# Product brief: forward-bend back exoskeleton

**Who and why**
- Warehouse and assembly workers who lift and stoop all shift. Their lower backs tire, and hoists don't reach every place.
- We want a passive exoskeleton, worn over work clothes, that takes up energy as the wearer bends and returns it as he rises. Nothing to charge.

**Support**
- At least 12 N m at each hip while rising from a 90° bend, at full strength.
- Strength adjustable by at least a quarter.
- The wearer chooses where support begins, from 15° or less to 45° or more.
- Structure rated for 30 N m at each hip.
- On and off by a gloved hand, with a click. It must never let go or lock while he is bent.

**Freedom**
- Hip: 115° forward, 15° back, 12° outward.
- Trunk: 25° twist and 15° side bend, each way.

**Fit**
- Hips 340 to 380 mm broad, and back lengths over a 50 mm span.
- All settings without tools.
- At most 620 mm across the hips at the widest setting, for narrow aisles.
- At most 5.5 kg.

**Use and care**
- About 1,000 bends a shift, at 0 to 40 °C, in dust and sweat.
- No place that traps fingers.
- Belt and vest come off for washing.
- Dealers fit, adjust and repair it, and change wear parts. They stock webbing and buckles of 25 and 38 mm, so adjustable straps use those widths.

**Business**
- 300 a year, sold through specialist dealers.
- A premium product: fit and safety come before cost, but tooling must suit the volume.
- We have a small machine shop, a sewing room and assembly benches. Regular suppliers cover castings, sheet metal, composites, plastics, springs, forgings, extrusions, printing, heat treatment and coating.

## Design

## What 30 N m does to the wearer and the frame

The support moment needs a push on the thigh and a pull on the upper back.

- Thigh pad, 259 mm below the hip axis: 30 / 0.259 = 116 N.
- Vest, pulled for both hips at 466 mm up the back: 60 / 0.466 = 129 N. At the lowest end of the back's slide, 391 mm up, it is 153 N.
- A rope on a 30 mm drum radius: 30 / 0.030 = 1 kN.

Those 30 N m are 25 from the spring and an estimated 5 from cable friction as he bends. Friction works against him on the way up too, so the spring needs a margin over the 12 N m.

## Where to keep the energy

| Choice | Taken | Alternative, and why it loses |
|---|---|---|
| Spring place | On the back, pulled by cables | Spiral springs at the hips. Each must hold 35 J; at 0.81 J/cm³ (strip bent to 1,000 MPa) that is 43 cm³. In a half-filled 67 mm case it takes 24 mm a side, just where the arms swing: up to 603 mm across against 554, which uses most of the room under the 620 limit. |
| Number of springs | One per hip | One shared spring ignores walking, which is attractive. But it carries 1,660 N, needs a balance between the two ropes, and one fault removes all support. |
| Switching | A bolt between thigh arm and drum | Slackening the rope means releasing 60 to 210 N of preload by hand. |
| Hip width | Two struts sliding in a cross bar | A fixed frame needs several sizes in stock at every dealer. |

The price of separate springs is that walking loads them when support starts early. The wearer then switches off or chooses a later start.

## Spring, tube and rope

The spring has 5 mm wire, 40 mm outside diameter and 15 active coils, which gives 9.9 N/mm. From 10° to 130° of hip flexion the drum draws 30 × 2.09 = 63 mm. Preload is 6 to 21 mm, so the most force is 9.9 × 84 = 830 N, or 25 N m.

At 90° the stroke is 42 mm. The torque is 14.2 N m at low strength and 18.7 at high.

The rope runs down through the spring to a sheath that bears on the same cap as the spring. Their forces close in that cap, and the tube carries only the vest's pull. With the yoke at the top that is 33 N m over two tubes; a 48 × 1 mm tube has 1,700 mm³ of section modulus, so it sees about 10 MPa.

The 2.5 mm stainless rope breaks at 3.5 kN, 3.5 times its load. A foam buffer above the piston is there to catch it if the rope breaks. Cutting a rope at full load must show that buffer, handle screws and port plugs hold, also with the softer springs proposed below, which store 7,500 × 0.111² / 2 = 46 J. The rope's end can still fly up through the port above, and would push out a snap-in plug. So a steel M14 plug is screwed 12 mm deep into a collar there; its thread leaves 12.4 mm for the 11.8 mm trim nut to pass. A break also takes away one hip's support while he is bent, so a fatigue test must set how many bends a rope may serve.

The tubes lean 10° inward. Their feet stand 158 mm apart near the struts, and their tops come close together along the spine.

## A hip that can't be switched under load

From the wearer outward the layers are hip plate, thigh arm, drum, dial and strut.

- **Axle.** 12 mm stainless. The arm's long sleeve turns on it in two lined bushes about 20 mm apart. Pad twist and rope pull put up to about 1.2 kN on the inner 12 × 9 mm bush, about 11 MPa.
- **Stop pin.** One 6 mm hardened dowel runs in arc slots in arm and drum. It limits the hip, and the drum rests on it to keep the preload. Upright, the switch is therefore free of load.
- **Switch.** An 8 mm bolt moves 5.5 mm, and a ball in two V grooves gives the click. The catch presses on it with 30 / 0.037 = 810 N, which bends its notched neck at under 100 MPa. The bolt's head hooks behind the catch, so it can't be drawn under load. A skirt on the dial's guard keeps it out while he is bent.
- **Start.** A sprung plunger locks the dial to the drum at 10°, 30° or 50°. Its head hooks under the lip of its hole when loaded.
- **Strength.** A hollow M8 screw lengthens the sheath by 15 mm, in 12 turns of a 24 mm knob.

## Following the body

| Axis | Range | What it must carry |
|---|---|---|
| Frame lean on belt | ±30° | turns freely; its pivots carry the reaction to vest and thighs |
| Hip | −20° to 130° | 30 N m |
| Leg spread | 15° out, 5° in | 24 N m across its pin, with the pad's offset; about 20 MPa in bushes 25 mm apart |
| Thigh pad | ±20° | 116 N |
| Yoke along tubes | 105 mm | up to 153 N across the tubes; only friction along them |
| Spine pitch | 35° | up to 153 N |
| Trunk twist, side bend | ±30°, ±20° | up to 153 N |

No axis has a motor. The wearer drives them all.

The struts are 8 mm plate, 25 mm wide at the hip. At a countersunk post hole, 30 N m in the strut's plane gives about 40 MPa. Their inward sweep adds twist, so the pair needs a proof load.

## Making 300 a year

| Pieces | Material | Process and what it asks |
|---|---|---|
| Struts, levers, hip and thrust plates, link | 6061-T6 | Laser; struts bent and levers rolled, so thickness stays constant |
| Base block, base clamp | 6061-T6 | Milled from bar |
| Spring tubes | 6061-T6 | Sawn from drawn tube, then drilled |
| Tube caps | 6061-T6 | Turned, then milled on the slant |
| Thigh arm, hinge leaf, dials | 7075-T6 | Milled from plate |
| Drum | 7075-T6 | Turned, then milled |
| Axles, pins, adjusters | Stainless 303 | Turned |
| Bolt, catch, plunger pin | Stainless 420 | Machined and hardened |
| Main springs | Spring steel | Coiled, phosphated |
| Housings, covers, handle, yoke, pad forks | PA12 | Nylon powder printing; no tool for each hand |
| Back plate | PA6-GF30 | Moulded; draft and even ribs |
| Belt stiffeners, pistons | Acetal | Laser; turned |
| Thigh shells | ABS | Laser, bent hot |
| Pads and straps | Fabric, foam | Die-cut or cut hot, then sewn or glued |

Lined bushes, ropes, sheaths, buckles, dowels, buffers and screws are bought.

## Cables, assembly and service

There is no wiring. Both ends of each sheath sit on the frame, so no body joint twists them. About 220 mm hangs free between the sockets to allow for width and strength settings.

1. Build the hip units.
2. Screw the tubes to the handle, through the yoke. Add liner, piston and spring, and glue on the caps.
3. Fit rail and base block, slide in the struts, and clamp them with the knob.
4. Push each rope down from the port above its tube, swage its lower end, lay it in the drum, trim the preload, and screw the plug into the port.
5. Tuck vest and belt over their plates, and pin on the legs.

The ropes go in after the tubes and hip units are closed, so a worn one comes out through its port with the tube still in place.

## Check against the brief

The model below has none of the changes named here yet; the misses, the tests still open and the ropes' service life hold up its release.

| Target | Verdict |
|---|---|
| 12 N m rising at 90° | To be tested at the 10° and 30° starts: about 16 and 13 after estimated friction. Missed at the 50° start: about 10. Springs of 7.5 N/mm with 48 mm of preload keep the peak and should cure that: 7.5 × 69 × 0.030 = 15.5 N m, about 13 after friction, which must be measured. Their room in the tubes must be worked out, and so must a way to draw in the 48 − 23 = 25 mm of preload left at low strength, more than the trim nut's 12 mm each way. Support sets in harder, at 7.5 × 48 × 0.030 = 10.8 N m, which wearers must try |
| Strength by a quarter | Missed in the deepest squat: 31% at 90°, but 22% at 130°. With the new springs the adjuster needs 23 mm of travel: 111 / 88 = 1.26. Its room in the housing and the bend of the free sheath must be checked |
| Start 15° to 45° | Met: 10°, 30°, 50° |
| 30 N m rating | To be proof-loaded |
| Gloved switch, safe under load | To be tested; each hip has its own slider, so he clicks twice |
| Hip freedom | Met: 130° forward, 20° back and 15° outward, for 115°, 15° and 12° |
| Trunk freedom | Twist to be tested, side bend missed: the pivots turn 30° and 20° each way, but the rail keeps the yoke from shifting sideways with the chest, by some 466 × sin 7.5° = 61 mm at 15°. The link needs a cross slide on the yoke, long enough for twist too, whose pivot lies behind the spine; its room in front of the tubes must be checked |
| Hips 340 to 380 mm | Met: 334 to 394 between the cushions |
| Back span 50 mm | To be tested: 105 mm of slide, less about 47 for bending |
| No tools for settings | Met: knobs, plungers, sliders and buckles |
| 620 mm across | Met: 554 over the plunger knobs |
| 5.5 kg | To be weighed: 4.2 kg estimated, perhaps 4.7 as built |
| 1,000 bends a shift, climate, dust | To be tested, once the new springs' fatigue stress is worked out; the rope is a wear part |
| Finger traps | Missed at the top of the yoke's slide: it stops 9.6 mm below the tubes' top caps, and a finger needs 25, so tubes and rail must grow by 16 mm. The rest is to be tested, first around the plunger knob |
| Washing | Met: belt and vest come off their plates |
| Strap widths | Met: adjustable straps are 25 or 38 mm |
| Dealer repair | To be tested: ropes change through the ports, but the dealer must swage each new one's lower end |
| Tooling for 300 a year | Not costed; the back plate's mould is the main doubt, and its price must be compared with printing the plate |

design.py (build123d, millimetres) builds the pieces and their assembly, and ends with product, the parts list, where each made piece names the folder of its shop programs. Its other words: bodies: what moves as one, the first standing still; joins: how the copies of a body hold; joints: a tree, each at 0 in the pose drawn; stops: copies that meet at the end of a range; couples: gears, screws, belts and cables; followers: pushed along until they touch; springs: their two ends; cables: drawn only; order: each copy with the way it comes from, and how far; show: about six seconds of the product at work; stands: false if it is held, hung or bolted down; mounted: what a wall, door or bench holds; slings: cloth or cord fast to two bodies; yearly: how many are made in a year; spec: the ratings, loads, sizes and flows of such a product; drives: what moves each axis. Part 1 of 4:

FILE: design.py
"""Passive back-support exoskeleton: two spring tubes on the back, each drawn by a Bowden cable from a drum at one hip."""

import math

from build123d import *


RIGHT, LEFT = 1, -1
SIDES = (RIGHT, LEFT)

HIP_HEIGHT = 325
BACK_LEAN = 36
BELT_TILT = 20
STRUT_LEAN = 12
FLEXION = {RIGHT: 52, LEFT: 34}
VEST_SLOPE, TWIST, SIDE_BEND = 22, 16, -13
THIGH_STRAP_DROP = {RIGHT: 30.5, LEFT: 16}

MOST_TORQUE = 30  # N m at each hip, fully bent and at full strength: 25 from the spring, 5 from the sheath's friction
HIP_RANGE = (-20, 130)  # thigh to trunk, as far as in a squat to the floor
IN_LINE = 45  # the flexion at which thigh arm and strut are in line
ABDUCTION_RANGE = (-5, 15)
WIDTH_RANGE = (-10, 20)  # of each strut, for 350 to 410 inside the belt
SLIDE_RANGE = (-75, 30)  # 47 for bending, and 58 for longer and shorter backs
PITCH_RANGE = (-3, 32)
LEAN_SWING, TWIST_SWING, BEND_SWING, PAD_SWING = 30, 30, 20, 20  # each way
START_ANGLES = (10, 30, 50)  # hip flexion at which support begins
DIAL_OVERRUN = 0.3  # past the first and the last of them
ADJUSTER_RANGE = (-2, 13)

# Holes and fits
CLEAR_M3, CLEAR_M4, CLEAR_M5, CLEAR_M6 = 3.4, 4.5, 5.5, 6.6
RIVET_HOLE, CLEAR_TAPPING, PILOT_D, PILOT_DEPTH = 4.1, 3.8, 2.8, 12  # for 4 mm rivets and 3.5 mm tapping screws
SINK_M3, SINK_M5, SINK_M6 = 6.8, 11.3, 13.5  # for ISO 10642 heads
SMALL_EDGE, LEAD_IN, BIG_EDGE = 0.3, 0.5, 1  # chamfers
PRESS, RUN, SLIP = 0.02, 0.05, 0.1  # the interference of a press fit; the play of a journal, and round a part that is dropped in
LINING_T = 1  # wall and flange of an ISO 3547 bush

# Hip: the levels of its layers, outward from the wearer's centre plane
BELT_LEVEL, PAD_T, FOAM_T, STIFFENER_T = 185, 4, 8, 3
PLATE_LEVEL, PLATE_T = 197, 3
HUB_T, ARM_T, DRUM_T, DIAL_T, DIAL_PLAY = 9.5, 16, 13, 7, 0.25
STRUT_T = 8
STIFFENER_LEVEL = BELT_LEVEL + PAD_T
HOUSING_LEVEL = PLATE_LEVEL + PLATE_T
ARM_LEVEL = HOUSING_LEVEL + LINING_T
DRUM_LEVEL = ARM_LEVEL + HUB_T + LINING_T
DIAL_LEVEL = DRUM_LEVEL + DRUM_T + DIAL_PLAY
STRUT_LEVEL = DIAL_LEVEL + DIAL_T + DIAL_PLAY
HOUSING_T = STRUT_LEVEL - HOUSING_LEVEL

AXLE_D, AXLE_SEAT_D, SLEEVE_D = 12, 13, 18
INNER_BUSH_LENGTH, OUTER_BUSH_LENGTH, DRUM_BUSH_LENGTH, BUSH_FLANGE = 9, 10, 12, 4
THRUST_T, END_PLAY, WINDOW_PLAY = 1.5, 0.2, 0.4
SLEEVE_TOP = STRUT_LEVEL - THRUST_T - END_PLAY
SLEEVE_H, SLEEVE_BORE, DRUM_BORE = SLEEVE_TOP - ARM_LEVEL, AXLE_D + 2 * LINING_T, SLEEVE_D + 2 * LINING_T
PIVOT_PLAY = 0.4
AXLE_LEVEL = STIFFENER_LEVEL + STIFFENER_T + PIVOT_PLAY / 2
COLLAR_D, BUSH_D, FLANGE_D, FLANGE_T = 18, 12, 24, 2
BUSH_LENGTH = FLANGE_T + STIFFENER_T + PIVOT_PLAY
STOP_R, STOP_D, STOP_LENGTH, STOP_SLOT = 18.5, 6, 50, 6.4
POSTS, POST_D, POST_TAP = [(0, 50), (0, 68)], 12, 12
AXLE_LENGTH, AXLE_TAP = STRUT_LEVEL - AXLE_LEVEL, 13
COVER_BOSSES, BOSS_D = [(-40, 108), (-20, 52)], 7.2
PLATE_HUB_R = 20

# The sheath's thrust of 1 kN goes from the adjuster's nut through the hip plate and the thrust plate to axle and strut
NUT_W, NUT_LENGTH, NUT_CORNER, NUT_PLAY, NUT_SCREW_X, NUT_TAP = 24, 12, 2, 0.2, 7.5, 9
THRUST_PLATE = [(-8, 42, 8), (8, 42, 8), (8, 68.7, 8), (-17.5, 90.8, 6), (-17.5, 133.5, 3), (-43.5, 133.5, 3), (-43.5, 122, 3), (-35, 113, 4),
                (-35, 90, 20)]
POST_LENGTH = HOUSING_T - PLATE_T
THRUST_LEVEL = HOUSING_LEVEL + POST_LENGTH

# Hip housing and cover: x forward, y up the strut
GUARD_R, WALL = 42, 2
GUARD_ENDS = (54, 147)  # leave 25 mm for a finger between housing and arm at each end of the hip's range
WEB_Z, HOUSING_WEB_T, WEB_TOP = 19.5, 2.5, 102
TOWER_FRONT, TOWER_REAR, TOWER_TOP = -15, -46, 136
HOUSING_BELLY = (-50, 65, 120)
STRUT_MOUTH = [(15, 66, 8), (TOWER_FRONT, 92, 3)]
# The tongue stays 12 from the plunger all along its way
TONGUE = [(-42, 34, 60), (-29, 0, 30), (-19, -11, 8), (20.5, -11, 11), (2.3, 15.8, 16.5), (15, 34.5, 12)]
COVER_T, COVER_SKIN, COVER_WALL, COVER_EDGE = 11, 2.5, 1.5, 3
GRIP_RIBS, GRIP_PITCH, GRIP_FROM, GRIP_W, GRIP_SAG = 6, 6, -3, 16, 3

# Drum, dial and switch
SHEATH_D = 6
DRUM_R, ROPE_R, ROPE_D = 33.5, 30, 2.5
GROOVE_Z, GROOVE_W, GROOVE_R = 3, 3, ROPE_R - ROPE_D / 2
ROPE_LEVEL = DRUM_LEVEL + GROOVE_Z
DRUM_SWING = 61  # each way
NIPPLE_D, NIPPLE_LENGTH, NIPPLE_AT, NIPPLE_PLAY, NIPPLE_CORNER = 5, 12, 26.4, 0.3, 1.6
RAMP_R, RAMP_RUN_OUT = 12, 24
KEEPER_D, KEEPER_LENGTH, KEEPER_AT = 3, 10, 30.5
HOLLOW_R, HOLLOW_W, HOLLOW_SWING, HOLLOW_DEPTH = 17, 7, 80, 9.5
DIAL_BORE = 25
DRUM_BOSS_D, DRUM_BOSS_H = DIAL_BORE - RUN, SLEEVE_TOP - DRUM_LEVEL - DRUM_T
DIAL_R, DIAL_HUB_R, DIAL_FROM, DIAL_TO, DIAL_EDGE = 39, 15, 165, 350, 1.5
LUG_R, LUG_H, LUG_ROOT, CATCH_R, CATCH_ANGLE = 36.1, 7, 0.5, 38.7, 10
CATCH_W, CATCH_T, CATCH_FROM, CATCH_SCREWS = 12, 2.5, 19, [(0, -24), (0, -31.5)]
SKIRT_R, SKIRT_FROM, SKIRT_TO = 34, -72, 40
BAND_R, TAB_TO, TAB_LENGTH, TAB_SCREW = 22, 35, 11, (29, 6)
PLUNGER_R, PLUNGER_ANGLE = 28, -51
PLUNGER_KNOB_D, PLUNGER_KNOB_H, PLUNGER_KNOB_EDGE = 25, 11, 2
PLUNGER_D, PLUNGER_H, PLUNGER_SEAT_D, PLUNGER_ROOF, PLUNGER_LIFT = 10, 14.5, 9, 1.5, 6.5
PLUNGER_PIN_D, PLUNGER_NECK_D, PLUNGER_HEAD, PLUNGER_FLANK, PLUNGER_REACH = 6.4, 5.2, 2, 30, 6  # 170 MPa in the neck
PLUNGER_COLLAR_D, PLUNGER_STEM_D, STEM_THREAD, STEM_LENGTH, STEM_RELIEF = 5, 4, 3, 6.5, (2.3, 1.5)
COIL_D, COIL_WIRE, COIL_TURNS, COIL_FREE, COIL_FITTED = 6.3, 0.5, 6, 19, 12  # the plunger's spring, 3 to 6 N
INDEX_D, INDEX_DEPTH, INDEX_LIP, UNDERCUT_D = 6.6, 7, 3.5, 8.2
DIAL_PIN_D, DIAL_PIN_LENGTH, DIAL_PIN_OUT, TRACK_R, TRACK_W, TRACK_DEPTH = 3, 8, 3, 18.5, 3.4, 4
BOLT_D, BOLT_PLAY, BOLT_TIP, BOLT_LENGTH, BOLT_STROKE, BOLT_Z = 8, 0.1, 34, 28, 5.5, 19
BOLT_HEAD, NOTCH_W, BOLT_FLAT, NOTCH_R = 1.5, 4, 2, 0.5
PEG_AT, PEG_D, DETENT_DEPTH, DETENT_FLANK = 51, 5.6, 1.7, 30
DETENT_AT = PEG_AT + BOLT_STROKE / 2
SLIDER_W, SLIDER_LENGTH, SLIDER_T, SLIDER_RIBS, SLIDER_PITCH = 24, 19, 11, 4, 3.5
KNOB_D, KNOB_H, KNOB_EDGE = 24, 22, 2.5
FLUTES, FLUTE_D, FLUTE_DEPTH, FLUTE_LENGTH = 10, 6, 1.5, 17
ADJUSTER_D, ADJUSTER_PITCH, ADJUSTER_TOP, ADJUSTER_COLLAR, COLLARS = 8, 1.25, 58, (11, 4), 3
ADJUSTER_THREAD, ADJUSTER_TIP, ADJUSTER_CORE, ADJUSTER_RELIEF, ADJUSTER_LEAD = 28, 4, 6.4, 2.5, 0.7
KNOB_SEAT_D, KNOB_PRESS, KNOB_LAND, KNOB_LEAD = 9, 0.04, 8, 0.4
SOCKET_D, SOCKET_DEPTH, ROPE_HOLE, ROPE_FLARE = 6.2, 54, 3.6, 5  # only the rope's plain end is threaded through these

# Thigh arm, hinge and lever: lengths down the leg from the hip axis
HUB_R, ARM_W = 26, 32
BLOCK_FROM, BLOCK_TO, BLOCK_TOP = 41, 62, 25
HINGE_AT, HINGE_PIN_D, FORK_NOSE, KNUCKLE_W, KNUCKLE_PLAY = 76, 8, 8, 17.8, 0.2
CHEEK_BORE, LINING_LENGTH = HINGE_PIN_D + 2 * LINING_T, 6  # a bush in each cheek, 25 apart, at 20 MPa
EYE_AT, EYE_TAP, EYE_DRILL = 53, 9.5, 11.5
SHOULDER_STEP = 5
LEAF_W, LEAF_STEP, LEAF_END, LEAF_T = 38, 89, 127, 9
LEAF_SCREWS = [(x, -y) for y in (97, 119) for x in (-10, 10)]
LEVER_T, CLAMP_PLATE_T = 5, 3
LEVER_LEVEL = ARM_LEVEL + LEAF_T
LEVER_REACH, LEVER_RADIUS, LEVER_REAR, LEVER_TIP = 142, 80, 24, 95
PAD_LEVEL, PAD_AT = 110, 259
PAD_FORK_H, PAD_LUG_H, HINGE_BASE_T = 8, 10, 3
FORK_RIVETS, LUG_RIVETS = 10.5, 15
SHELL_T, SHELL_RADIUS, PAD_HALF, PAD_DEPTH, CUSHION_DEPTH = 2, 55, 90, 100, 78
SHELL_BEND, SHELL_LAND = 35, 18  # the two hard shells stay 27 apart at the least width, with both legs drawn in
PAD_WING_W, PAD_WING_Z, WING_RIVETS, STRAP_WASHER_T = 38, -4, 10, 1
STRAP_SEAM, STRAP_END = 12, 8  # the middle of a strap's seam, from the end of its wing and from its own
THIGH_REAR, THIGH_WRAP, THIGH_CLOSURE = 106, 135, 80  # each strap goes so many degrees round the thigh, and so many are closed
SMALL_PIN_D, SMALL_HOLE, CLEVIS_W, TONGUE_W = 5, 5.25, 22, 10
PIN_HEAD, PIN_END, PIN_PLAY, PIN_END_PLAY = 2, 3, 0.05, 0.25
CLIP_T, CLIP_GROOVE_W, CLIP_GROOVES = 0.7, 0.8, {5: 4, 6.4: 5, 8: 6}  # DIN 6799: the groove for each shaft

# Struts and back unit: x toward the wearer's chest, z up the tubes
STRUT_W, STRUT_TOP_W, STRUT_HEEL = 25, 30, 13
STRUT_END = [(-STRUT_W / 2, -9, 9), (16.6, -9, 9), (-0.1, 15.8, 18.5), (STRUT_W / 2, 34.5, 20)]
STRUT_BEND, STRUT_RADIUS, STRUT_SHOULDER, STRUT_SLOT_W, STRUT_SLOT_TO = 53, 40, 126, 9, 96
TUBE_X, FOOT_Y, FOOT_Z, SPLAY = -190, 79, 227, 10
TUBE_D, TUBE_TOP = 48, 300
TUBE_WALL, TUBE_FOOT = 1, 16
MARK_D, FIRST_MARK, MARK_PITCH, MARKS = 2.5, 180, 16, 7
CAP_D, CAP_H, CAP_DOME, CAP_FLAT_D, CAP_HEEL = 52, 44, 20, 34, 3
SPRING_FLOOR, SPRING_SEAT_D, CAP_SOCKET, CAP_SCREWS, CAP_HEAD_D = 12, 41, 7, 10.5, 8.5
KEY_D, KEY_Z = 3, 32
LINER_D, LINER_WALL, CRUSH_RIB = 45.5, 1, 1.3
SPRING_D, SPRING_WIRE, SPRING_COILS, SPRING_FREE, SPRING_REST = 40, 5, 15, 232, 224  # 9.9 N/mm; 60 to 210 N at rest, 830 at most
PISTON_D, PISTON_T, PISTON_SPIGOT_D, PISTON_SPIGOT = 43, 8, 29, 6
STUD_D, STUD_THREAD, STUD_SHANK = 5, 35, 25  # its nut trims the rope's length by 12 each way
TRIM_NUT_D, TRIM_NUT_H, NUT_WELL_D, NUT_WELL = 11.8, 7.1, 13.2, 9
FUNNEL_D, DRILL_POINT = 12, 118
SHEATH_CAP_D, SHEATH_CAP_LENGTH, SHEATH_HOLE = 7, 18, 8.2
TOP_CAP_D, TOP_CAP_H = 50, 16
PLUG_D, PLUG_DEPTH, HANDLE_WALL, CAP_WALL = TUBE_D - 2 * TUBE_WALL - 0.3, 16, 1.7, 2.5
PORT_D, PORT_THREAD, BUFFER_D, BUFFER_LENGTH = 14, 12, 40, 25  # the port is tapped M14 x 1.5, and still lets the trim nut pass
HANDLE_TOP, HANDLE_DEPTH, HANDLE_RAKE = 388, 20, 11
HANDLE_BAR, HANDLE_FOOT_Y, HANDLE_TOP_Y, HANDLE_R = 9, 44, 36, 20
BASE_W, BASE_REAR, BASE_H, BASE_BEVEL = 38, -25, 32, 1
BASE_HALF, BASE_T, LIP_T, LIP_GAP, CHANNEL_PLAY = 96, 5, 3, 20, (0.5, 0.25)
BASE_POCKET, BASE_SKIN, BOSS_W, BOSS_FRONT = (11, 59), 2, 20, -3
CENTRE_PIN_D, CENTRE_PIN_LENGTH, CENTRE_PIN_X = 6, 12, 4
BASE_CLAMP_T, CLAMP_GAP, CLAMP_HEEL, TOE_D, TOE_Y = 7, 1, (13, 17), 7, 39
RAIL_W, RAIL_T, RAIL_PLAY = 20, 3, 1
RAIL_KNOB_Z, RAIL_FOOT, RAIL_FOOT_SCREW_Z, RAIL_TOP_SCREW_Z = 4, 18, 25, 307
YOKE_Z, YOKE_H, YOKE_WALL, YOKE_REAR, YOKE_NOSE, PITCH_PIN_X = 466, 23, 3.5, -35, 52, 41
YOKE_BORE, TAPE_W, TAPE_T, TAPE_PROUD = TUBE_D + 0.7, 20, 1, 0.4
STOP_HEAD_D, STOP_HEAD_T = 14, 4
STOP_NECK_D, STOP_NECK, STOP_THREAD, STOP_TIP, STOP_TIP_D, STOP_SCREW_SLOT = 3.8, 1.5, 6, 4.5, 3.6, 4.2
LINK_EYE, LINK_KNEE, LINK_W = (-11, 27), (0, 12), 12
LINK_HEEL, LINK_HOLE = 5, 5.1
TWIST_PIN_Z, SWIVEL_D, SWIVEL_RIM = 20, 36, 6
SWIVEL_PEG_R, SWIVEL_PEG_D = 13.5, 8

# Vest: x up the spine, y out of the back
BACK_PLATE_T, BACK_CREST, BACK_FALL, BACK_RADIUS = 10, -42, 20, 120
PLATE_TAIL, PLATE_TOP, BACK_PAD_TAIL, BACK_PAD_TOP = 67, 165, 85, 158
PLATE_SKIN, PLATE_RIB, PLATE_TAPER, PLATE_EDGE, DRAFT = 2, 1.5, 105, 4, 0.5
PLATE_WAIST, BAND_AT, BAND_FOOT, LIFTER_BAR, CREST_FLAT = 39, 40, 36, 5, 9
SHOULDER_Y, SHOULDER_W, SHOULDER_FROM, LIFTER_Y, LIFTER_FALL = 80, 56, 100, 64, 62
WING_HALF, WING_RADIUS, WING_DEPTH, WING_W = 170, 85, 125, 62
RIB_TILT, RIB_DEPTH = 24, 150
WEB_T, WEB_W, BELT_WEB_W, LOOP_W = 1.5, 25, 38, 20
BINDING_W, BINDING_T = 6, 3
BAR_D, LAP = 4, WEB_T + 0.05  # the bar of a buckle; two layers of webbing that lie on each other
LIP_AT, LIP_W, LOCK_PITCH = 10.5, 3.5, 10  # behind each bar, a lip nips the free end of the strap
BUCKLE_BARS = {WEB_W: 20, BELT_WEB_W: 26}

# Belt and seat strap
BELT_REAR, BELT_FRONT, BELT_WEB_Z = -156, 134, 86
BELT_RADIUS, BELT_KNEE, BELT_TURN, BELT_TIP, BELT_FREE_END = 102, 85, 55, 12, 92
TAB_W, TAB_BARB, TAB_NOSE, STIFFENER_TABS = 24, 2.5, 7, [(0, 0, 38), (204, 6, 18)]  # the angle of each tab, its offset and its shoulder
PRONG_ROOT, PRONG_TIP, PRONG_SLIT = 3.2, 1.6, 2.5  # a loop bends each prong in by 1.4, with 1.1% of strain
HIP_CUSHION_W = 64
LUMBAR_W, LUMBAR_H, LUMBAR_T, LUMBAR_Z = 160, 80, 12, 84
EYE_T, EYE_BAR, EYE_BAR_W, EYE_SLOTS, EYE_LIP_W = 3, (-42, -30), 5, (4, 7), 4
EYE_WASHER_T = 2  # DIN 7349
EYE_BUSH_D, EYE_FLANGE_D, EYE_FLANGE_T = 8, 14, 1
EYE_HOLE, EYE_PLAY = 9.5, 1  # the eye tilts as well as swings
EYE_BUSH_LENGTH = EYE_FLANGE_T + EYE_T + EYE_PLAY
EYE_LEVEL = ARM_LEVEL - EYE_WASHER_T - EYE_PLAY / 2 - EYE_T
SEAT_REAR, SEAT_RADIUS, SEAT_TAIL_SWING = -114, 42, 24


def sin(angle):
    return math.sin(math.radians(angle))


def cos(angle):
    return math.cos(math.radians(angle))


def tan(angle):
    return math.tan(math.radians(angle))


def rounding(before, corner, after):
    """The arc that rounds a corner (x, y, radius): its start, the heading there, and the angle that it turns left."""
    coming, going = Vector(*corner[:2]) - Vector(*before[:2]), Vector(*after[:2]) - Vector(*corner[:2])
    heading = math.degrees(math.atan2(coming.Y, coming.X))
    turn = math.degrees(math.atan2(coming.cross(going).Z, coming.dot(going)))
    return Vector(*corner[:2]) - coming.normalized() * corner[2] * tan(abs(turn) / 2), heading, turn


def advance(leg, run, aside=0):
    """The point and the heading after so much of a leg (start, heading, length, turn), and so far to its right."""
    start, heading, length, turn = leg
    swept = turn * run / length if turn else 0
    chord = 2 * math.degrees(length / turn) * sin(swept / 2) if turn else run
    return start + Vector(*polar(chord, heading + swept / 2)) + Vector(*polar(aside, heading + swept - 90)), heading + swept


def course(corners, closed=False):
    """The straights and arcs of a line through corners (x, y) or (x, y, radius), each as (start, heading, length, turn)."""
    corners = [(*c, 0)[:3] for c in corners]
    ring = [corners[-1], *corners, corners[0]]
    arcs = []
    for k, corner in enumerate(corners):
        start, heading, turn = rounding(ring[k], corner, ring[k + 2])
        arcs.append((start, heading, corner[2] * math.radians(abs(turn)), turn if corner[2] else 0))
    legs = []
    for arc, following in zip(arcs, arcs[1:] + arcs[:1] * closed):
        if arc[3] and legs and legs[-1][3] and math.isclose(legs[-1][2] / legs[-1][3], arc[2] / arc[3]):
            legs[-1] = (*legs[-1][:2], legs[-1][2] + arc[2], legs[-1][3] + arc[3])
        elif arc[3]:
            legs.append(arc)
        end = advance(arc, arc[2])[0]
        if (following[0] - end).length > 1e-6:
            legs.append((end, following[1], (following[0] - end).length, 0))
    return legs


def edge_of(leg, aside=0):
    start, middle, end = (advance(leg, leg[2] * part, aside)[0] for part in (0, 0.5, 1))
    return Edge.make_three_point_arc(start, middle, end) if leg[3] else Edge.make_line(start, end)


def outline(corners):
    """The face inside a closed line through corners, facing up."""
    face = Face(Wire([edge_of(leg) for leg in course(corners, closed=True)]))
    return face if face.normal_at().Z > 0 else -face


def length_of(corners):
    return sum(leg[2] for leg in course(corners))


def beside(corners, aside):
    """The corners of a line that runs so far to the right of another."""
    legs = course(corners)
    first, last = advance(legs[0], 0, aside)[0], advance(legs[-1], legs[-1][2], aside)[0]
    moved = []
    for before, corner, after in zip(corners, corners[1:], corners[2:]):
        _, heading, turn = rounding(before, corner, after)
        x, y = polar(aside / cos(turn / 2), heading + turn / 2 - 90)
        moved.append((corner[0] + x, corner[1] + y, corner[2] + aside * math.copysign(1, turn)))
    return [(first.X, first.Y), *moved, (last.X, last.Y)]


def spot_on(legs, run, across=0, aside=0):
    """The plane of a bent sheet so far along its legs: x along them, y across, z to their right."""
    if len(legs) > 1 and run > legs[0][2]:
        return spot_on(legs[1:], run - legs[0][2], across, aside)
    point, heading = advance(legs[0], run, aside)
    return Plane(point + Vector(0, 0, across), x_dir=polar(1, heading), z_dir=polar(1, heading - 90))


def spot(corners, run, across=0, aside=0):
    """The same on a line of corners; a negative run counts from its far end."""
    return spot_on(course(corners), run + length_of(corners) * (run < -WEB_T), across, aside)


def edge_on(corners, thick, overrun=0):
    """A bent sheet seen edge on: a face of that thickness about a line that starts and ends straight."""
    legs = course(corners)
    legs[0] = (advance(legs[0], -overrun)[0], legs[0][1], legs[0][2] + overrun, 0)
    legs[-1] = (*legs[-1][:2], legs[-1][2] + overrun, 0)
    faces = [edge_of(leg, aside) for aside in (thick / 2, -thick / 2) for leg in legs]
    ends = [Edge.make_line(*(advance(leg, run, aside)[0] for aside in (thick / 2, -thick / 2))) for leg, run in ((legs[0], 0), (legs[-1], legs[-1][2]))]
    return Face(Wire(faces + ends))


def folded(corners, thick, pattern):
    """A flat pattern (x along the line, y across) bent along a line of corners."""
    blank = outline(pattern)
    box = blank.bounding_box()
    band = Solid.extrude(edge_on(corners, thick, 1).moved(Pos(0, 0, box.min.Y - 1)), (0, 0, box.size.Y + 2))
    legs, reach, knife = course(corners), thick / 2 + 0.3, []
    for edge in blank.edges():
        count = max(8, round(edge.length / 2))
        planes = [spot_on(legs, p.X, p.Y) for p in edge.positions([k / count for k in range(count + 1)])]
        if all((plane.z_dir - planes[0].z_dir).length < 1e-9 for plane in planes):
            flat = edge.moved(planes[0].location * Pos(-(edge @ 0) - Vector(0, 0, reach)))
            knife.append(Face.extrude(flat, planes[0].z_dir * 2 * reach))
        else:
            rails = [Edge.make_spline([plane.origin + plane.z_dir * aside for plane in planes], parameters=list(range(count + 1))) for aside in (-reach, reach)]
            knife.append(Face.make_surface_from_curves(*rails))
    return min(band.split(Shell(knife), keep=Keep.ALL), key=lambda solid: abs(solid.volume - blank.area * thick))


def both_ways(half, middle=0):
    """A pattern that is symmetric along its line, from the corners of one half."""
    return [(middle + x, *rest) for x, *rest in half] + [(middle - x, *rest) for x, *rest in half[::-1]]


def both_edges(half):
    """A pattern that is symmetric across its line, from the corners of one edge."""
    return [(x, -y, *rest) for x, y, *rest in half] + half[::-1]


def inset(corners, distance):
    """The corners of a closed line that runs anticlockwise, moved so far inward."""
    return beside([corners[-1][:2], *corners, corners[0][:2]], -distance)[1:-1]


def arc_slot(radius, middle, swing, pin, width):
    """A slot about the origin in which a pin swings so far each way from the middle."""
    swing -= math.degrees((width - pin) / 2 / radius)
    with BuildSketch(mode=Mode.PRIVATE) as slot:
        SlotArc(Edge.make_three_point_arc(*(polar(radius, middle + k * swing) for k in (-1, 0, 1))), width)
    return slot.face()


def sector(inner, outer, start, end):
    """A part of a ring about the origin, between two angles."""
    with BuildSketch(mode=Mode.PRIVATE) as sketch:
        Circle(outer)
        Circle(inner, mode=Mode.SUBTRACT)
        add(outline([(0, 0), *(polar(2 * outer, start + (end - start) * k / 3) for k in range(4))]), mode=Mode.INTERSECT)
    return sketch.face()


def round_edges(part, diameter, *heights):
    """The circular edges of that diameter about z, at those heights."""
    circles = part.edges().filter_by(GeomType.CIRCLE).filter_by(lambda edge: abs(2 * edge.radius - diameter) < 1e-3)
    return [edge for edge in circles if any((edge.arc_center - Vector(0, 0, z)).length < 1e-3 for z in heights)]


def pin_hole(diameter, length, edge=LEAD_IN):
    """A hole along z through a wall that is centred on z = 0, with a lead-in at each end."""
    with BuildPart() as hole:
        Cylinder(diameter / 2, length)
        with Locations(*[Rot(angle, 0, 0) * Pos(0, 0, length / 2) for angle in (0, 180)]):
            Cone(diameter / 2, diameter / 2 + 2 * edge, 2 * edge)
    return hole.part


UP = (Align.CENTER, Align.CENTER, Align.MIN)
DOWN = (Align.CENTER, Align.CENTER, Align.MAX)

# What follows from the sizes
HIP_MIDDLE, HIP_SWING = sum(HIP_RANGE) / 2, (HIP_RANGE[1] - HIP_RANGE[0]) / 2
STOP_ANGLE = 90 + HIP_MIDDLE - IN_LINE
STOP_AT = polar(STOP_R, STOP_ANGLE)
DRUM_LAG = DRUM_SWING + START_ANGLES[0] - HIP_MIDDLE
ARM_ANGLE = {side: STRUT_LEAN + FLEXION[side] - IN_LINE for side in SIDES}
DRUM_TURN = {side: FLEXION[side] - START_ANGLES[0] for side in SIDES}
ROPE_PER_DEGREE = math.radians(ROPE_R)
SPRING_LENGTH = {side: round(SPRING_REST - ROPE_PER_DEGREE * DRUM_TURN[side], 1) for side in SIDES}
HOOK_ANGLE = math.degrees((INDEX_D - PLUNGER_NECK_D) / 2 / PLUNGER_R)  # under load, the plunger's neck lies against one side of its hole
INDEX_ANGLES = [PLUNGER_ANGLE - HOOK_ANGLE + DRUM_LAG + start - START_ANGLES[0] for start in START_ANGLES]
DIAL_RANGE = (-HOOK_ANGLE - DIAL_OVERRUN, START_ANGLES[-1] - START_ANGLES[0] + DIAL_OVERRUN)
DIAL_PIN_AT = polar(TRACK_R, -90 - DRUM_LAG - sum(DIAL_RANGE) / 2)
KNOB_AT = TOWER_TOP - ADJUSTER_RANGE[0]
NUT_AT = TOWER_TOP - WALL - NUT_PLAY - NUT_LENGTH / 2
NUT_SCREWS = [(way * NUT_SCREW_X - ROPE_R, NUT_AT) for way in (-1, 1)]
TUBE_BORE = TUBE_D - 2 * TUBE_WALL
LINER_LENGTH = TUBE_TOP - PLUG_DEPTH - TUBE_FOOT - CRUSH_RIB - 0.2


def on_strut(x, y):
    """Where a point of the hip housing lies in the strut's flat pattern."""
    rake = BACK_LEAN + STRUT_LEAN
    return STRUT_HEEL + y * cos(rake) + x * sin(rake), y * sin(rake) - x * cos(rake)


STRUT_MIDDLE = STRUT_LEVEL + STRUT_T / 2
CHANNEL_Z = -BASE_T - STRUT_T / 2
STRUT_TOP = FOOT_Z + CHANNEL_Z
STRUT_GAP = CENTRE_PIN_D / 2 - WIDTH_RANGE[0]
STRUT_KNEE = STRUT_TOP - (STRUT_MIDDLE - STRUT_SHOULDER) / tan(STRUT_BEND)
STRUT_LINE = [(STRUT_MIDDLE, -STRUT_HEEL), (STRUT_MIDDLE, STRUT_KNEE, STRUT_RADIUS), (STRUT_SHOULDER, STRUT_TOP, STRUT_RADIUS), (STRUT_GAP, STRUT_TOP)]
STRUT_LENGTH = length_of(STRUT_LINE)


# Frame: struts, base and rail


def strut_pattern():
    """Its lower end is narrowed in front, where the plunger passes."""
    def top(way, kink):
        return [(*on_strut(way * STRUT_W / 2, kink), 80), (285, -TUBE_X - way * STRUT_TOP_W / 2, 80), (STRUT_LENGTH, -TUBE_X - way * STRUT_TOP_W / 2, 2)]

    return [(*on_strut(x, y), radius) for x, y, radius in STRUT_END] + top(1, 181) + top(-1, 190)[::-1]


def strut_holes():
    """Each hole of the right strut: its plane on the outer face, its diameter and its countersink."""
    holes = [((0, 0), CLEAR_M6, SINK_M6), (STOP_AT, STOP_D, 0), *((post, CLEAR_M5, SINK_M5) for post in POSTS)]
    return [(spot(STRUT_LINE, *on_strut(*at), STRUT_T / 2), diameter, sink) for at, diameter, sink in holes]


def strut_slot():
    """In the flat pattern. The sheath passes through it, and its inner end stops the strut on the head of a cap screw."""
    ends, half = (STRUT_SLOT_TO, FOOT_Y - CAP_SCREWS - CAP_HEAD_D / 2 - WIDTH_RANGE[1]), STRUT_SLOT_W / 2
    return Pos(STRUT_LENGTH + STRUT_GAP, -TUBE_X) * outline(both_edges([(-y, half, half) for y in ends]))


def make_right_strut():
    with BuildPart() as strut:
        add(folded(STRUT_LINE, STRUT_T, strut_pattern()))
        for plane, diameter, sink in strut_holes():
            with Locations(plane):
                if sink:
                    CounterSinkHole(diameter / 2, sink / 2, STRUT_T + 1, 90)
                else:
                    Hole(diameter / 2, STRUT_T + 1)
        extrude(spot(STRUT_LINE, STRUT_LENGTH) * Pos(-STRUT_LENGTH, 0) * strut_slot(), STRUT_T, both=True, mode=Mode.SUBTRACT)
    return strut.part


def make_left_strut():
    return mirror(make_right_strut(), Plane.YZ)


REAR_FACE = Plane((BASE_REAR, 0, 0), x_dir=(0, -1, 0), z_dir=(-1, 0, 0))
CLAMP_FACE = Plane((-BASE_W / 2 - CLAMP_GAP, 0, 0), x_dir=(0, -1, 0), z_dir=(-1, 0, 0))
CHANNEL_REAR, CHANNEL_FLOOR = -STRUT_TOP_W / 2 - CHANNEL_PLAY[0], -BASE_T - STRUT_T - CHANNEL_PLAY[1]
BASE_UNDER = CHANNEL_FLOOR - LIP_T
TOES = [(way * TOE_Y, CHANNEL_Z) for way in (-1, 1)]
INNER_CAP_SCREWS, OUTER_CAP_SCREWS = ([(0, -side * (FOOT_Y + way * CAP_SCREWS)) for side in SIDES] for way in (-1, 1))
SHEATH_HOLES = [(0, -side * (FOOT_Y + BASE_T / 2 * tan(SPLAY))) for side in SIDES]
SHEATH_SCREW_D, SHEATH_SCREW_LENGTH = 2.5, 16
SHEATH_SCREWS = [Pos(-SHEATH_CAP_D / 2 - SHEATH_SCREW_LENGTH, y, -BASE_T / 2) * Rot(0, -90, 0) for x, y in SHEATH_HOLES]  # each tip holds a sheath's cap


def base_outline():
    return outline(both_edges([(-BASE_W / 2, BASE_HALF, 2), (BASE_W / 2, BASE_HALF, 2)]))


def base_boss():
    return outline(both_edges([(BASE_REAR, BOSS_W / 2), (BOSS_FRONT, BOSS_W / 2, 6)]))


def base_pockets():
    return [outline(both_ways([(LIP_GAP / 2, side * y, 5.5) for y in BASE_POCKET])) for side in SIDES]


def make_base_block():
    """A cross bar that carries both tubes on z = 0. The struts slide in the T-slot under it, to set the width of the hips."""
    with BuildPart() as block:
        extrude(base_outline(), -BASE_UNDER, dir=(0, 0, -1))
        chamfer(block.edges().group_by(Axis.Z)[0], BASE_BEVEL)
        boss = extrude(Plane.XY.offset(CLAMP_HEEL[0]) * base_boss(), BASE_H - CLAMP_HEEL[0])
        chamfer(boss.edges().group_by(Axis.Z)[-1], BASE_BEVEL)
        extrude(base_boss() & base_outline(), CLAMP_HEEL[0], dir=(0, 0, 1))
        with Locations(CLAMP_FACE):
            Box(2 * BOSS_W, RAIL_FOOT, BASE_W, align=(Align.CENTER, Align.MIN, Align.MIN), mode=Mode.SUBTRACT)
        with BuildSketch(Plane.XZ):
            add(outline([(CHANNEL_REAR, -BASE_T), (CHANNEL_REAR, CHANNEL_FLOOR), (STRUT_TOP_W / 2, CHANNEL_FLOOR), (STRUT_TOP_W / 2, -BASE_T)]))
            with Locations((0, BASE_UNDER)):
                Rectangle(LIP_GAP, 3 * LIP_T)
        extrude(amount=BASE_HALF, both=True, mode=Mode.SUBTRACT)
        extrude([Plane.XY.offset(-BASE_T) * pocket for pocket in base_pockets()], BASE_T - BASE_SKIN, mode=Mode.SUBTRACT)
        for points, diameter in ((INNER_CAP_SCREWS, CLEAR_M5), (SHEATH_HOLES, SHEATH_HOLE), ([(CENTRE_PIN_X, 0)], CENTRE_PIN_D - PRESS)):
            with Locations(*points):
                Hole(diameter / 2, BASE_T)
        with Locations(*[Pos(x, y, -BASE_T) * Rot(180, 0, 0) for x, y in OUTER_CAP_SCREWS]):
            CounterSinkHole(CLEAR_M5 / 2, SINK_M5 / 2, BASE_T, 90)
        with Locations(*[CLAMP_FACE * Pos(*toe) for toe in TOES]):
            Hole(TOE_D / 2 + 0.25, LIP_GAP / 2)
        for z, thread in ((RAIL_KNOB_Z, 6), (RAIL_FOOT_SCREW_Z, 5)):
            with Locations(REAR_FACE * Pos(0, z)):
                Hole(thread / 2, -BASE_REAR)
        with Locations(*SHEATH_SCREWS):
            Hole(SHEATH_SCREW_D / 2, SHEATH_SCREW_LENGTH + 1)
    return block.part


TOE_LENGTH = BASE_W / 2 + CLAMP_GAP - STRUT_TOP_W / 2


def clamp_outline():
    edge = TOE_D / 2 + 1.5
    return outline(both_ways([(TOE_Y + edge, CHANNEL_Z - edge, edge), (TOE_Y + edge, CHANNEL_Z + edge - 2, 4), (BOSS_W / 2, CLAMP_HEEL[1], 4)]))


def make_base_clamp():
    """Its heel rests on the base block, and the knob presses its two toes on the struts' rear edges; z points to the rear."""
    with BuildPart() as clamp:
        extrude(clamp_outline(), BASE_CLAMP_T)
        chamfer(clamp.edges().group_by(Axis.Z)[-1], BASE_BEVEL)
        with Locations(*TOES):
            Cylinder(TOE_D / 2, TOE_LENGTH, align=DOWN)
        chamfer(clamp.edges().group_by(Axis.Z)[0], LEAD_IN)
        with Locations((0, RAIL_KNOB_Z)):
            Hole(CLEAR_M6 / 2)
    return clamp.part


def make_guide_rail():
    """y runs up from the top of the cross bar. The ends of the slot stop the yoke."""
    with BuildPart() as rail:
        extrude(outline(both_ways([(RAIL_W / 2, RAIL_FOOT, 3), (RAIL_W / 2, RAIL_TOP_SCREW_Z + 8, 5)])), RAIL_T)
        with BuildSketch():
            with Locations((0, YOKE_Z - FOOT_Z + sum(SLIDE_RANGE) / 2)):
                SlotOverall(SLIDE_RANGE[1] - SLIDE_RANGE[0] + STOP_TIP_D, STOP_SCREW_SLOT, rotation=90)
            for y, diameter in ((RAIL_FOOT_SCREW_Z, CLEAR_M5), (RAIL_TOP_SCREW_Z, 4)):
                with Locations((0, y)):
                    Circle(diameter / 2)
        extrude(amount=RAIL_T, mode=Mode.SUBTRACT)
    return rail.part


# Spring tubes: z runs up the tube from the foot of its cap


def tube_place(side):
    return Pos(0, -side * FOOT_Y, 0) * Rot(-side * SPLAY, 0, 0)


def cap_blank():
    with BuildPart() as cap:
        with BuildSketch(Plane.XZ):
            with BuildLine():
                Polyline((CAP_D / 2, CAP_DOME), (CAP_D / 2, CAP_H), (0, CAP_H), (0, -CAP_HEEL), (CAP_FLAT_D / 2, -CAP_HEEL))
                TangentArc((CAP_D / 2, CAP_DOME), (CAP_FLAT_D / 2, -CAP_HEEL), tangent=(0, -1))
            make_face()
        revolve(axis=Axis.Z)
        with Locations((0, 0, CAP_H)):
            CounterBoreHole(SPRING_SEAT_D / 2, (TUBE_D + SLIP) / 2, CAP_H - TUBE_FOOT, CAP_H - SPRING_FLOOR)
        with Locations(Pos(0, 0, -CAP_HEEL) * Rot(180, 0, 0)):
            CounterBoreHole(ROPE_HOLE / 2, (SHEATH_CAP_D + SLIP) / 2, CAP_SOCKET + CAP_HEEL)
        with Locations((0, 0, SPRING_FLOOR)):  # a funnel for the rope's end
            Cone(0, FUNNEL_D / 2, FUNNEL_D / 2 / tan(DRILL_POINT / 2), align=DOWN, mode=Mode.SUBTRACT)
        chamfer(round_edges(cap, CAP_D, CAP_H) + round_edges(cap, TUBE_D + SLIP, CAP_H), LEAD_IN)
    return cap.part


CAP_SOLE = Rot(SPLAY, 0, 0)
TUBE_KEY = Pos(0, -CAP_D / 2, KEY_Z) * Rot(90, 0, 0)  # a set screw clocks the tube in its cap while the glue cures


def make_tube_cap():
    """The spring stands on its floor, and the sheath bears in its socket. Its slanted sole leans the tube inward."""
    with BuildPart() as cap:
        add(cap_blank())
        split(bisect_by=Plane(CAP_SOLE))
        with Locations(*[CAP_SOLE * Pos(0, way * CAP_SCREWS) for way in (-1, 1)]):
            Hole(2.5, SPRING_FLOOR + CAP_HEEL)
        with Locations(TUBE_KEY):
            Hole(KEY_D / 2, KEY_D)
    return cap.part


TUBE_SCREWS = [Pos(0, 0, TUBE_TOP - PLUG_DEPTH / 2) * Rot(0, angle, 0) * Pos(0, 0, TUBE_D / 2) for angle in (90, -90)]
TUBE_MARKS = [Pos(0, -TUBE_D / 2, FIRST_MARK + k * MARK_PITCH) * Rot(90, 0, 0) for k in range(MARKS)]


def make_spring_tube():
    """A row of small holes on its outer side marks the travel of the yoke."""
    with BuildPart() as tube:
        with BuildSketch(Plane.XY.offset(TUBE_FOOT)):
            Circle(TUBE_D / 2)
            Circle(TUBE_BORE / 2, mode=Mode.SUBTRACT)
        extrude(amount=TUBE_TOP - TUBE_FOOT)
        with Locations(*TUBE_SCREWS):
            Hole(CLEAR_TAPPING / 2, 3)
        with Locations(*TUBE_MARKS):
            Hole(MARK_D / 2, 3)
        with Locations(TUBE_KEY):
            Hole(KEY_D / 2 + SLIP / 2, 4)
    return tube.part


def sleeve(outside, bore, length):
    with BuildPart() as ring:
        with BuildSketch():
            Circle(outside / 2)
            Circle(bore / 2, mode=Mode.SUBTRACT)
        extrude(amount=length)
    return ring.part


def make_liner():
    return sleeve(LINER_D, LINER_D - 2 * LINER_WALL, LINER_LENGTH)


def make_right_spring():
    return sleeve(SPRING_D, SPRING_D - 2 * SPRING_WIRE, SPRING_LENGTH[RIGHT])


def make_left_spring():
    return sleeve(SPRING_D, SPRING_D - 2 * SPRING_WIRE, SPRING_LENGTH[LEFT])


def make_piston():
    """z = 0 is the face that bears on the spring. The rope's stud and its nut drop into it through the port in the top cap."""
    with BuildPart() as piston:
        Cylinder(PISTON_D / 2, PISTON_T, align=UP)
        Cylinder(PISTON_SPIGOT_D / 2, PISTON_SPIGOT, align=DOWN)
        chamfer(round_edges(piston, PISTON_D, 0, PISTON_T) + round_edges(piston, PISTON_SPIGOT_D, -PISTON_SPIGOT), BIG_EDGE)
        with Locations((0, 0, PISTON_T)):
            CounterBoreHole(CLEAR_M5 / 2, NUT_WELL_D / 2, NUT_WELL)
        chamfer(round_edges(piston, NUT_WELL_D, PISTON_T), BIG_EDGE)
    return piston.part


def make_handle():
    """The hollow carrying handle, in one piece with the top caps of both tubes. Each cap has a floor for its buffer, and a port for the rope."""
    root = TUBE_TOP * cos(SPLAY) + TOP_CAP_H / 2
    rise = (HANDLE_TOP - root) / cos(HANDLE_RAKE)
    arch_plane = Plane(Pos(0, 0, root) * Rot(0, -HANDLE_RAKE, 0) * Plane.YZ.location)
    tubes = [tube_place(side) for side in SIDES]

    def bow(inset):
        return arch_plane * outline(both_ways([(HANDLE_FOOT_Y - inset, 0), (HANDLE_TOP_Y - inset, rise - inset, HANDLE_R - inset)]))

    with BuildPart() as arch:
        extrude(bow(0) - bow(HANDLE_BAR), HANDLE_DEPTH / 2, both=True)
        fillet([e for face in arch.faces().filter_by(Axis(arch_plane.origin, arch_plane.z_dir)) for e in face.edges() if e.length > HANDLE_BAR + 1], 2.5)
    with BuildPart() as top_cap:
        with Locations((0, 0, TUBE_TOP)):
            Cylinder(TOP_CAP_D / 2, TOP_CAP_H, align=UP)
            Cylinder(PLUG_D / 2, PLUG_DEPTH, align=DOWN)
        fillet(top_cap.edges().sort_by(Axis.Z)[-1], 4)
        chamfer(top_cap.edges().sort_by(Axis.Z)[0], 0.8)
        # three ribs hold the liner down, and sink into its end when it grows in the heat
        with Locations((0, 0, TUBE_TOP - PLUG_DEPTH)):
            with PolarLocations(PLUG_D / 2 - HANDLE_WALL / 2, 3):
                Box(HANDLE_WALL - 0.2, 1.2, 2 * CRUSH_RIB)
    with BuildPart() as core:
        with Locations((0, 0, TUBE_TOP + HANDLE_WALL)):
            Cylinder(TOP_CAP_D / 2 - CAP_WALL, TOP_CAP_H - HANDLE_WALL - CAP_WALL, align=UP)
            Cylinder(PLUG_D / 2 - HANDLE_WALL, PLUG_DEPTH + HANDLE_WALL - CAP_WALL, align=DOWN)
        with Locations((0, 0, TUBE_TOP + TOP_CAP_H)):  # a collar for the thread of the port's plug
            Cylinder(PORT_D / 2 + CAP_WALL, PORT_THREAD, align=DOWN, mode=Mode.SUBTRACT)
        with Locations((0, 0, TUBE_TOP)):
            Cylinder(PORT_D / 2, TOP_CAP_H + PLUG_DEPTH)
        with Locations(*TUBE_SCREWS):
            Cylinder(3.5, 10, align=DOWN, mode=Mode.SUBTRACT)
            Cylinder(PILOT_D / 2, PILOT_DEPTH, align=DOWN)
    with BuildPart() as handle:
        with Locations(*tubes):
            add(top_cap.part)
        add(arch.part)
        with Locations(REAR_FACE * Pos(0, RAIL_TOP_SCREW_Z)):
            Box(RAIL_W - 2, 13, 16, align=DOWN)
            Hole(PILOT_D / 2, PILOT_DEPTH)
        with Locations(*tubes):
            add(core.part, mode=Mode.SUBTRACT)
        extrude(bow(HANDLE_WALL) - bow(HANDLE_BAR - HANDLE_WALL), HANDLE_DEPTH / 2 - HANDLE_WALL, both=True, mode=Mode.SUBTRACT)
    return handle.part


# Spine: yoke, link and swivel

LINK_ANGLE = math.degrees(math.atan2(LINK_KNEE[1] - LINK_EYE[1], LINK_KNEE[0] - LINK_EYE[0])) + VEST_SLOPE + BACK_LEAN
YOKE_BACK = Plane((YOKE_REAR, 0, 0), z_dir=(-1, 0, 0))
YOKE_SPREAD = (SLIDE_RANGE[1] - SLIDE_RANGE[0]) * sin(SPLAY)
YOKE_EYES = {side: Pos(0, side * ((YOKE_Z - FOOT_Z) * tan(SPLAY) - FOOT_Y), 0) * Rot(-side * SPLAY, 0, 0) * Rot(0, 0, -side * 90)
             * Pos(-sum(SLIDE_RANGE) / 2 * sin(SPLAY), 0, 0) for side in SIDES}


def make_yoke():
    """Its eyes are oblong, as the tubes spread toward their feet, and lined with PTFE, so that it can't cock. The rail centres it sideways only."""
    eyes, eye_d = YOKE_EYES.values(), YOKE_BORE + 2 * TAPE_T
    with BuildPart() as ring:
        with BuildSketch():
            SlotCenterToCenter(YOKE_SPREAD, eye_d + 2 * YOKE_WALL)
        extrude(amount=YOKE_H / 2, both=True)
        fillet(ring.edges().filter_by(Plane.XY), 1.5)
        with Locations((YOKE_SPREAD / 2, 0, 0)):
            with PolarLocations(eye_d / 2 + YOKE_WALL, 7, start_angle=-42, angular_range=98):
                Box(1.6, 2, YOKE_H + 2, mode=Mode.SUBTRACT)
    with BuildPart() as yoke:
        with BuildSketch():
            add(outline(both_edges([(YOKE_REAR, RAIL_W / 2 + 4, 4), (-14, RAIL_W / 2 + 6, 10), (20, CLEVIS_W / 2 + 4, 10), (30, CLEVIS_W / 2, 10),
                                    (YOKE_NOSE, CLEVIS_W / 2, 2)])))
        extrude(amount=YOKE_H / 2 + 1, both=True)
        fillet(yoke.edges().filter_by(Plane.XY), 1.5)
        with Locations(*eyes):
            add(ring.part)
        with BuildSketch(*eyes):
            SlotCenterToCenter(YOKE_SPREAD, YOKE_BORE + 2 * TAPE_PROUD)
        extrude(amount=YOKE_H, both=True, mode=Mode.SUBTRACT)
        with BuildSketch(*eyes):  # the groove for the tape
            SlotCenterToCenter(YOKE_SPREAD, eye_d)
        extrude(amount=TAPE_W / 2 + SLIP, both=True, mode=Mode.SUBTRACT)
        with Locations((BASE_REAR - RAIL_T / 2, 0, 0)):
            Box(RAIL_T + 2 * RAIL_PLAY, RAIL_W + 0.5, 2 * YOKE_H, mode=Mode.SUBTRACT)
        with Locations(YOKE_BACK):
            Hole(3, 8)
        # the walls of the clevis stop the link
        with BuildSketch(Plane.XZ * Pos(PITCH_PIN_X, 0)):
            Circle(LINK_W / 2 + 0.4)
            for angle in (PITCH_RANGE[0], sum(PITCH_RANGE) / 2, PITCH_RANGE[1]):
                Rectangle(24, LINK_W, rotation=LINK_ANGLE + angle, align=(Align.MIN, Align.CENTER))
        extrude(amount=TONGUE_W / 2 + 0.25, both=True, mode=Mode.SUBTRACT)
        with Locations(Plane.XZ * Pos(PITCH_PIN_X, 0)):
            add(pin_hole(SMALL_HOLE, CLEVIS_W), mode=Mode.SUBTRACT)
    return yoke.part

def make_stop_screw():
    """z = 0 is the underside of its knurled head; its tip runs in the rail's slot."""
    with BuildPart() as screw:
        Cylinder(STOP_HEAD_D / 2, STOP_HEAD_T, align=UP)
        Cylinder(STOP_NECK_D / 2, STOP_NECK, align=DOWN)
        with Locations((0, 0, -STOP_NECK)):
            Cylinder(2.5, STOP_THREAD - STOP_NECK, align=DOWN)
        Cylinder(STOP_TIP_D / 2, STOP_THREAD + STOP_TIP, align=DOWN)
        chamfer(round_edges(screw, STOP_HEAD_D, STOP_HEAD_T) + round_edges(screw, 5, -STOP_THREAD), LEAD_IN)
    return screw.part


def link_outline():
    with BuildSketch(mode=Mode.PRIVATE) as sketch:
        SlotCenterPoint((Vector(LINK_EYE) + Vector(LINK_KNEE)) / 2, LINK_EYE, LINK_W)
        add(outline(both_ways([(LINK_W / 2, LINK_KNEE[1]), (LINK_W / 2, -LINK_HEEL, 1)])))
    return sketch.face()


def make_link():
    """Its origin is on the twist pin, which lies along x."""
    with BuildPart() as link:
        extrude(Plane.XZ * link_outline(), TONGUE_W / 2, both=True)
        for plane, width in ((Plane.YZ, LINK_W), (Plane.XZ * Pos(*LINK_EYE), TONGUE_W)):
            with Locations(plane):
                add(pin_hole(LINK_HOLE, width), mode=Mode.SUBTRACT)
    return link.part


def make_swivel():
    """Turns on the back plate, whose face is z = 0. The rim of its pocket stops the link."""
    with BuildPart() as swivel:
        with Locations((0, 0, PIVOT_PLAY)):
            Cone(SWIVEL_D / 2, CLEVIS_W / 2, 11, align=UP)
        with BuildSketch(Plane.YZ):
            add(outline(both_ways([(13.5, PIVOT_PLAY), (13, TWIST_PIN_Z + SWIVEL_RIM, 2)])))
        extrude(amount=CLEVIS_W / 2, both=True)
        with BuildSketch(Plane.YZ * Pos(0, TWIST_PIN_Z)):
            Circle(math.hypot(TONGUE_W / 2, LINK_HEEL) + 0.4)
            for angle in (-TWIST_SWING, 0, TWIST_SWING):
                Rectangle(16, TONGUE_W, rotation=90 + angle, align=(Align.MIN, Align.CENTER))
        extrude(amount=LINK_W / 2 + 0.25, both=True, mode=Mode.SUBTRACT)
        with Locations(Plane.YZ * Pos(0, TWIST_PIN_Z)):
            add(pin_hole(SMALL_HOLE, CLEVIS_W), mode=Mode.SUBTRACT)
        with Locations((0, 0, PIVOT_PLAY)):
            Cylinder(3.5, 8, align=UP, mode=Mode.SUBTRACT)
            Cylinder(3.2, 10.6, align=UP, mode=Mode.SUBTRACT)
        with Locations((SWIVEL_PEG_R, 0, PIVOT_PLAY)):
            Cylinder(SWIVEL_PEG_D / 2, STIFFENER_T, align=DOWN)
    return swivel.part


def clevis_pin(diameter, grip):
    """z = 0 is the underside of its head; the groove takes a DIN 6799 clip."""
    with BuildPart() as pin:
        Cylinder(diameter / 2 + PIN_HEAD, PIN_HEAD, align=UP)
        Cylinder((diameter - PIN_PLAY) / 2, grip + PIN_END, align=DOWN)
        chamfer(round_edges(pin, diameter + 2 * PIN_HEAD, PIN_HEAD) + round_edges(pin, diameter - PIN_PLAY, -grip - PIN_END), LEAD_IN)
        with Locations((0, 0, -grip - PIN_END_PLAY)):
            Cylinder(diameter, CLIP_GROOVE_W, align=DOWN, mode=Mode.SUBTRACT)
            Cylinder(CLIP_GROOVES[diameter] / 2, CLIP_GROOVE_W, align=DOWN)
    return pin.part


def make_link_pin():
    return clevis_pin(SMALL_PIN_D, CLEVIS_W)


def make_hinge_pin():
    return clevis_pin(HINGE_PIN_D, ARM_W)


def make_pivot_bush():
    """Carries a plastic plate on a pivot; z = 0 is the outer face of its flange."""
    with BuildPart() as bush:
        Cylinder(FLANGE_D / 2, FLANGE_T, align=DOWN)
        Cylinder(BUSH_D / 2, BUSH_LENGTH, align=DOWN)
        chamfer(round_edges(bush, FLANGE_D, 0) + round_edges(bush, BUSH_D, -BUSH_LENGTH), SMALL_EDGE)
        CounterSinkHole(CLEAR_M6 / 2, SINK_M6 / 2, BUSH_LENGTH, 90)
    return bush.part


# Hip unit: z points outward along the hip axis


def housing_corners(wall=0):
    """The housing above its guard ring, from the front round to the rear."""
    line = [(STRUT_MOUTH[0][0], 20), *STRUT_MOUTH, (TOWER_FRONT, TOWER_TOP, 5), (TOWER_REAR, TOWER_TOP, 5), HOUSING_BELLY, (-GUARD_R, 0)]
    return beside(line, -wall) if wall else line


def clear_of_arm(wall=0):
    """All that lies above the two lower ends of the housing."""
    front, rear = (polar(4 * GUARD_R, angle) for angle in GUARD_ENDS)
    return outline(inset([(0, 0, 0), (*front, 0), (front[0], 2 * TOWER_TOP, 0), (rear[0], 2 * TOWER_TOP, 0), (*rear, 0)], wall))


def housing_outline():
    with BuildSketch(mode=Mode.PRIVATE) as sketch:
        Circle(GUARD_R)
        add(outline(housing_corners()))
        add(clear_of_arm(), mode=Mode.INTERSECT)
        fillet(sketch.vertices().sort_by_distance((STRUT_MOUTH[0][0], GUARD_R))[0], 8)
        fillet(sketch.vertices().sort_by_distance(polar(GUARD_R + 10, GUARD_ENDS[1]))[0], 3)
    return sketch.face()


def make_hip_plate():
    with BuildPart() as plate:
        with BuildSketch() as sketch:
            add(housing_outline())
            Circle(PLATE_HUB_R)
            fillet([sketch.vertices().sort_by_distance(polar(PLATE_HUB_R, angle))[0] for angle in GUARD_ENDS], 8)
            fillet(sketch.vertices().sort_by_distance(polar(GUARD_R, GUARD_ENDS[0]))[0], 1)
        extrude(amount=PLATE_T)
        with Locations((0, 0, PLATE_T / 2)):
            add(pin_hole(AXLE_SEAT_D - PRESS, PLATE_T, SMALL_EDGE), mode=Mode.SUBTRACT)
        with Locations(STOP_AT):
            Hole((STOP_D - PRESS) / 2)
        with Locations(*POSTS):
            Hole(CLEAR_M5 / 2)
        with Locations(*NUT_SCREWS):
            Hole(CLEAR_M4 / 2)
        with Locations(*COVER_BOSSES):
            Hole(CLEAR_TAPPING / 2)
    return plate.part


def make_thrust_plate():
    """Clamped between the posts and the strut; it holds the outer end of the adjuster's nut."""
    with BuildPart() as plate:
        extrude(outline(THRUST_PLATE), PLATE_T)
        with Locations(*POSTS):
            Hole(CLEAR_M5 / 2)
        with Locations(*NUT_SCREWS):
            Hole(CLEAR_M4 / 2)
    return plate.part


NUT_AXIS = Plane((0, 0, ROPE_LEVEL - HOUSING_LEVEL), x_dir=(1, 0, 0), z_dir=(0, 1, 0))
NUT_HOLES = [(way * NUT_SCREW_X, 0) for way in (-1, 1)]


def nut_outline():
    return outline(both_ways([(NUT_W / 2, way * NUT_LENGTH / 2, NUT_CORNER) for way in (-1, 1)]))


def make_adjuster_nut():
    """A bridge that is screwed between hip plate and thrust plate, and tapped across for the adjuster."""
    with BuildPart() as nut:
        extrude(nut_outline(), POST_LENGTH)
        with Locations(NUT_AXIS):
            Hole(ADJUSTER_D / 2)
        with Locations(*NUT_HOLES):
            Hole(1.65)
        with Locations(*[(x, y, z) for x, y in NUT_HOLES for z in (0, POST_LENGTH - NUT_TAP)]):
            Cylinder(2, NUT_TAP, align=UP, mode=Mode.SUBTRACT)
    return nut.part


def make_thrust_washer():
    """Stands still on axle and stop pin. It lies flush in the dial, and shuts the window in which that pin runs."""
    with BuildPart() as washer:
        with BuildSketch():
            Circle(BAND_R - WINDOW_PLAY)
            Circle(AXLE_D / 2 + SLIP, mode=Mode.SUBTRACT)
            with Locations(polar(STOP_R + STOP_D / 2, STOP_ANGLE)):
                SlotCenterToCenter(STOP_D, STOP_D + 2 * SLIP, rotation=STOP_ANGLE, mode=Mode.SUBTRACT)
        extrude(amount=THRUST_T)
    return washer.part


def make_right_housing():
    """Guards rope and drum, and carries no load. Its web locates it on the posts, and the cover holds it on the hip plate."""
    with BuildPart() as housing:
        with BuildSketch():
            add(housing_outline())
            add(outline(housing_corners(WALL)) & clear_of_arm(WALL), mode=Mode.SUBTRACT)
        extrude(amount=HOUSING_T)
        with BuildSketch(Plane.XY.offset(WEB_Z)):
            add(housing_outline())
            split(bisect_by=Plane.XZ.offset(-WEB_TOP))
            with Locations(*COVER_BOSSES):
                Circle(BOSS_D / 2 + 0.5, mode=Mode.SUBTRACT)
        extrude(amount=HOUSING_WEB_T / 2, both=True)
        Hole(GUARD_R - WALL)
        with Locations(*POSTS):
            Hole(POST_D / 2 + SLIP)
        with Locations(Pos(-ROPE_R, TOWER_TOP) * NUT_AXIS.location):
            Hole(ADJUSTER_D / 2 + 0.3, 2 * WALL)
        # the strut seats on the thrust plate, clear of the plastic
        with Locations((0, TOWER_TOP / 2, HOUSING_T)):
            Box(STRUT_W + 0.8, TOWER_TOP, PIVOT_PLAY, align=DOWN, mode=Mode.SUBTRACT)
    return housing.part


def make_left_housing():
    return mirror(make_right_housing(), Plane.YZ)
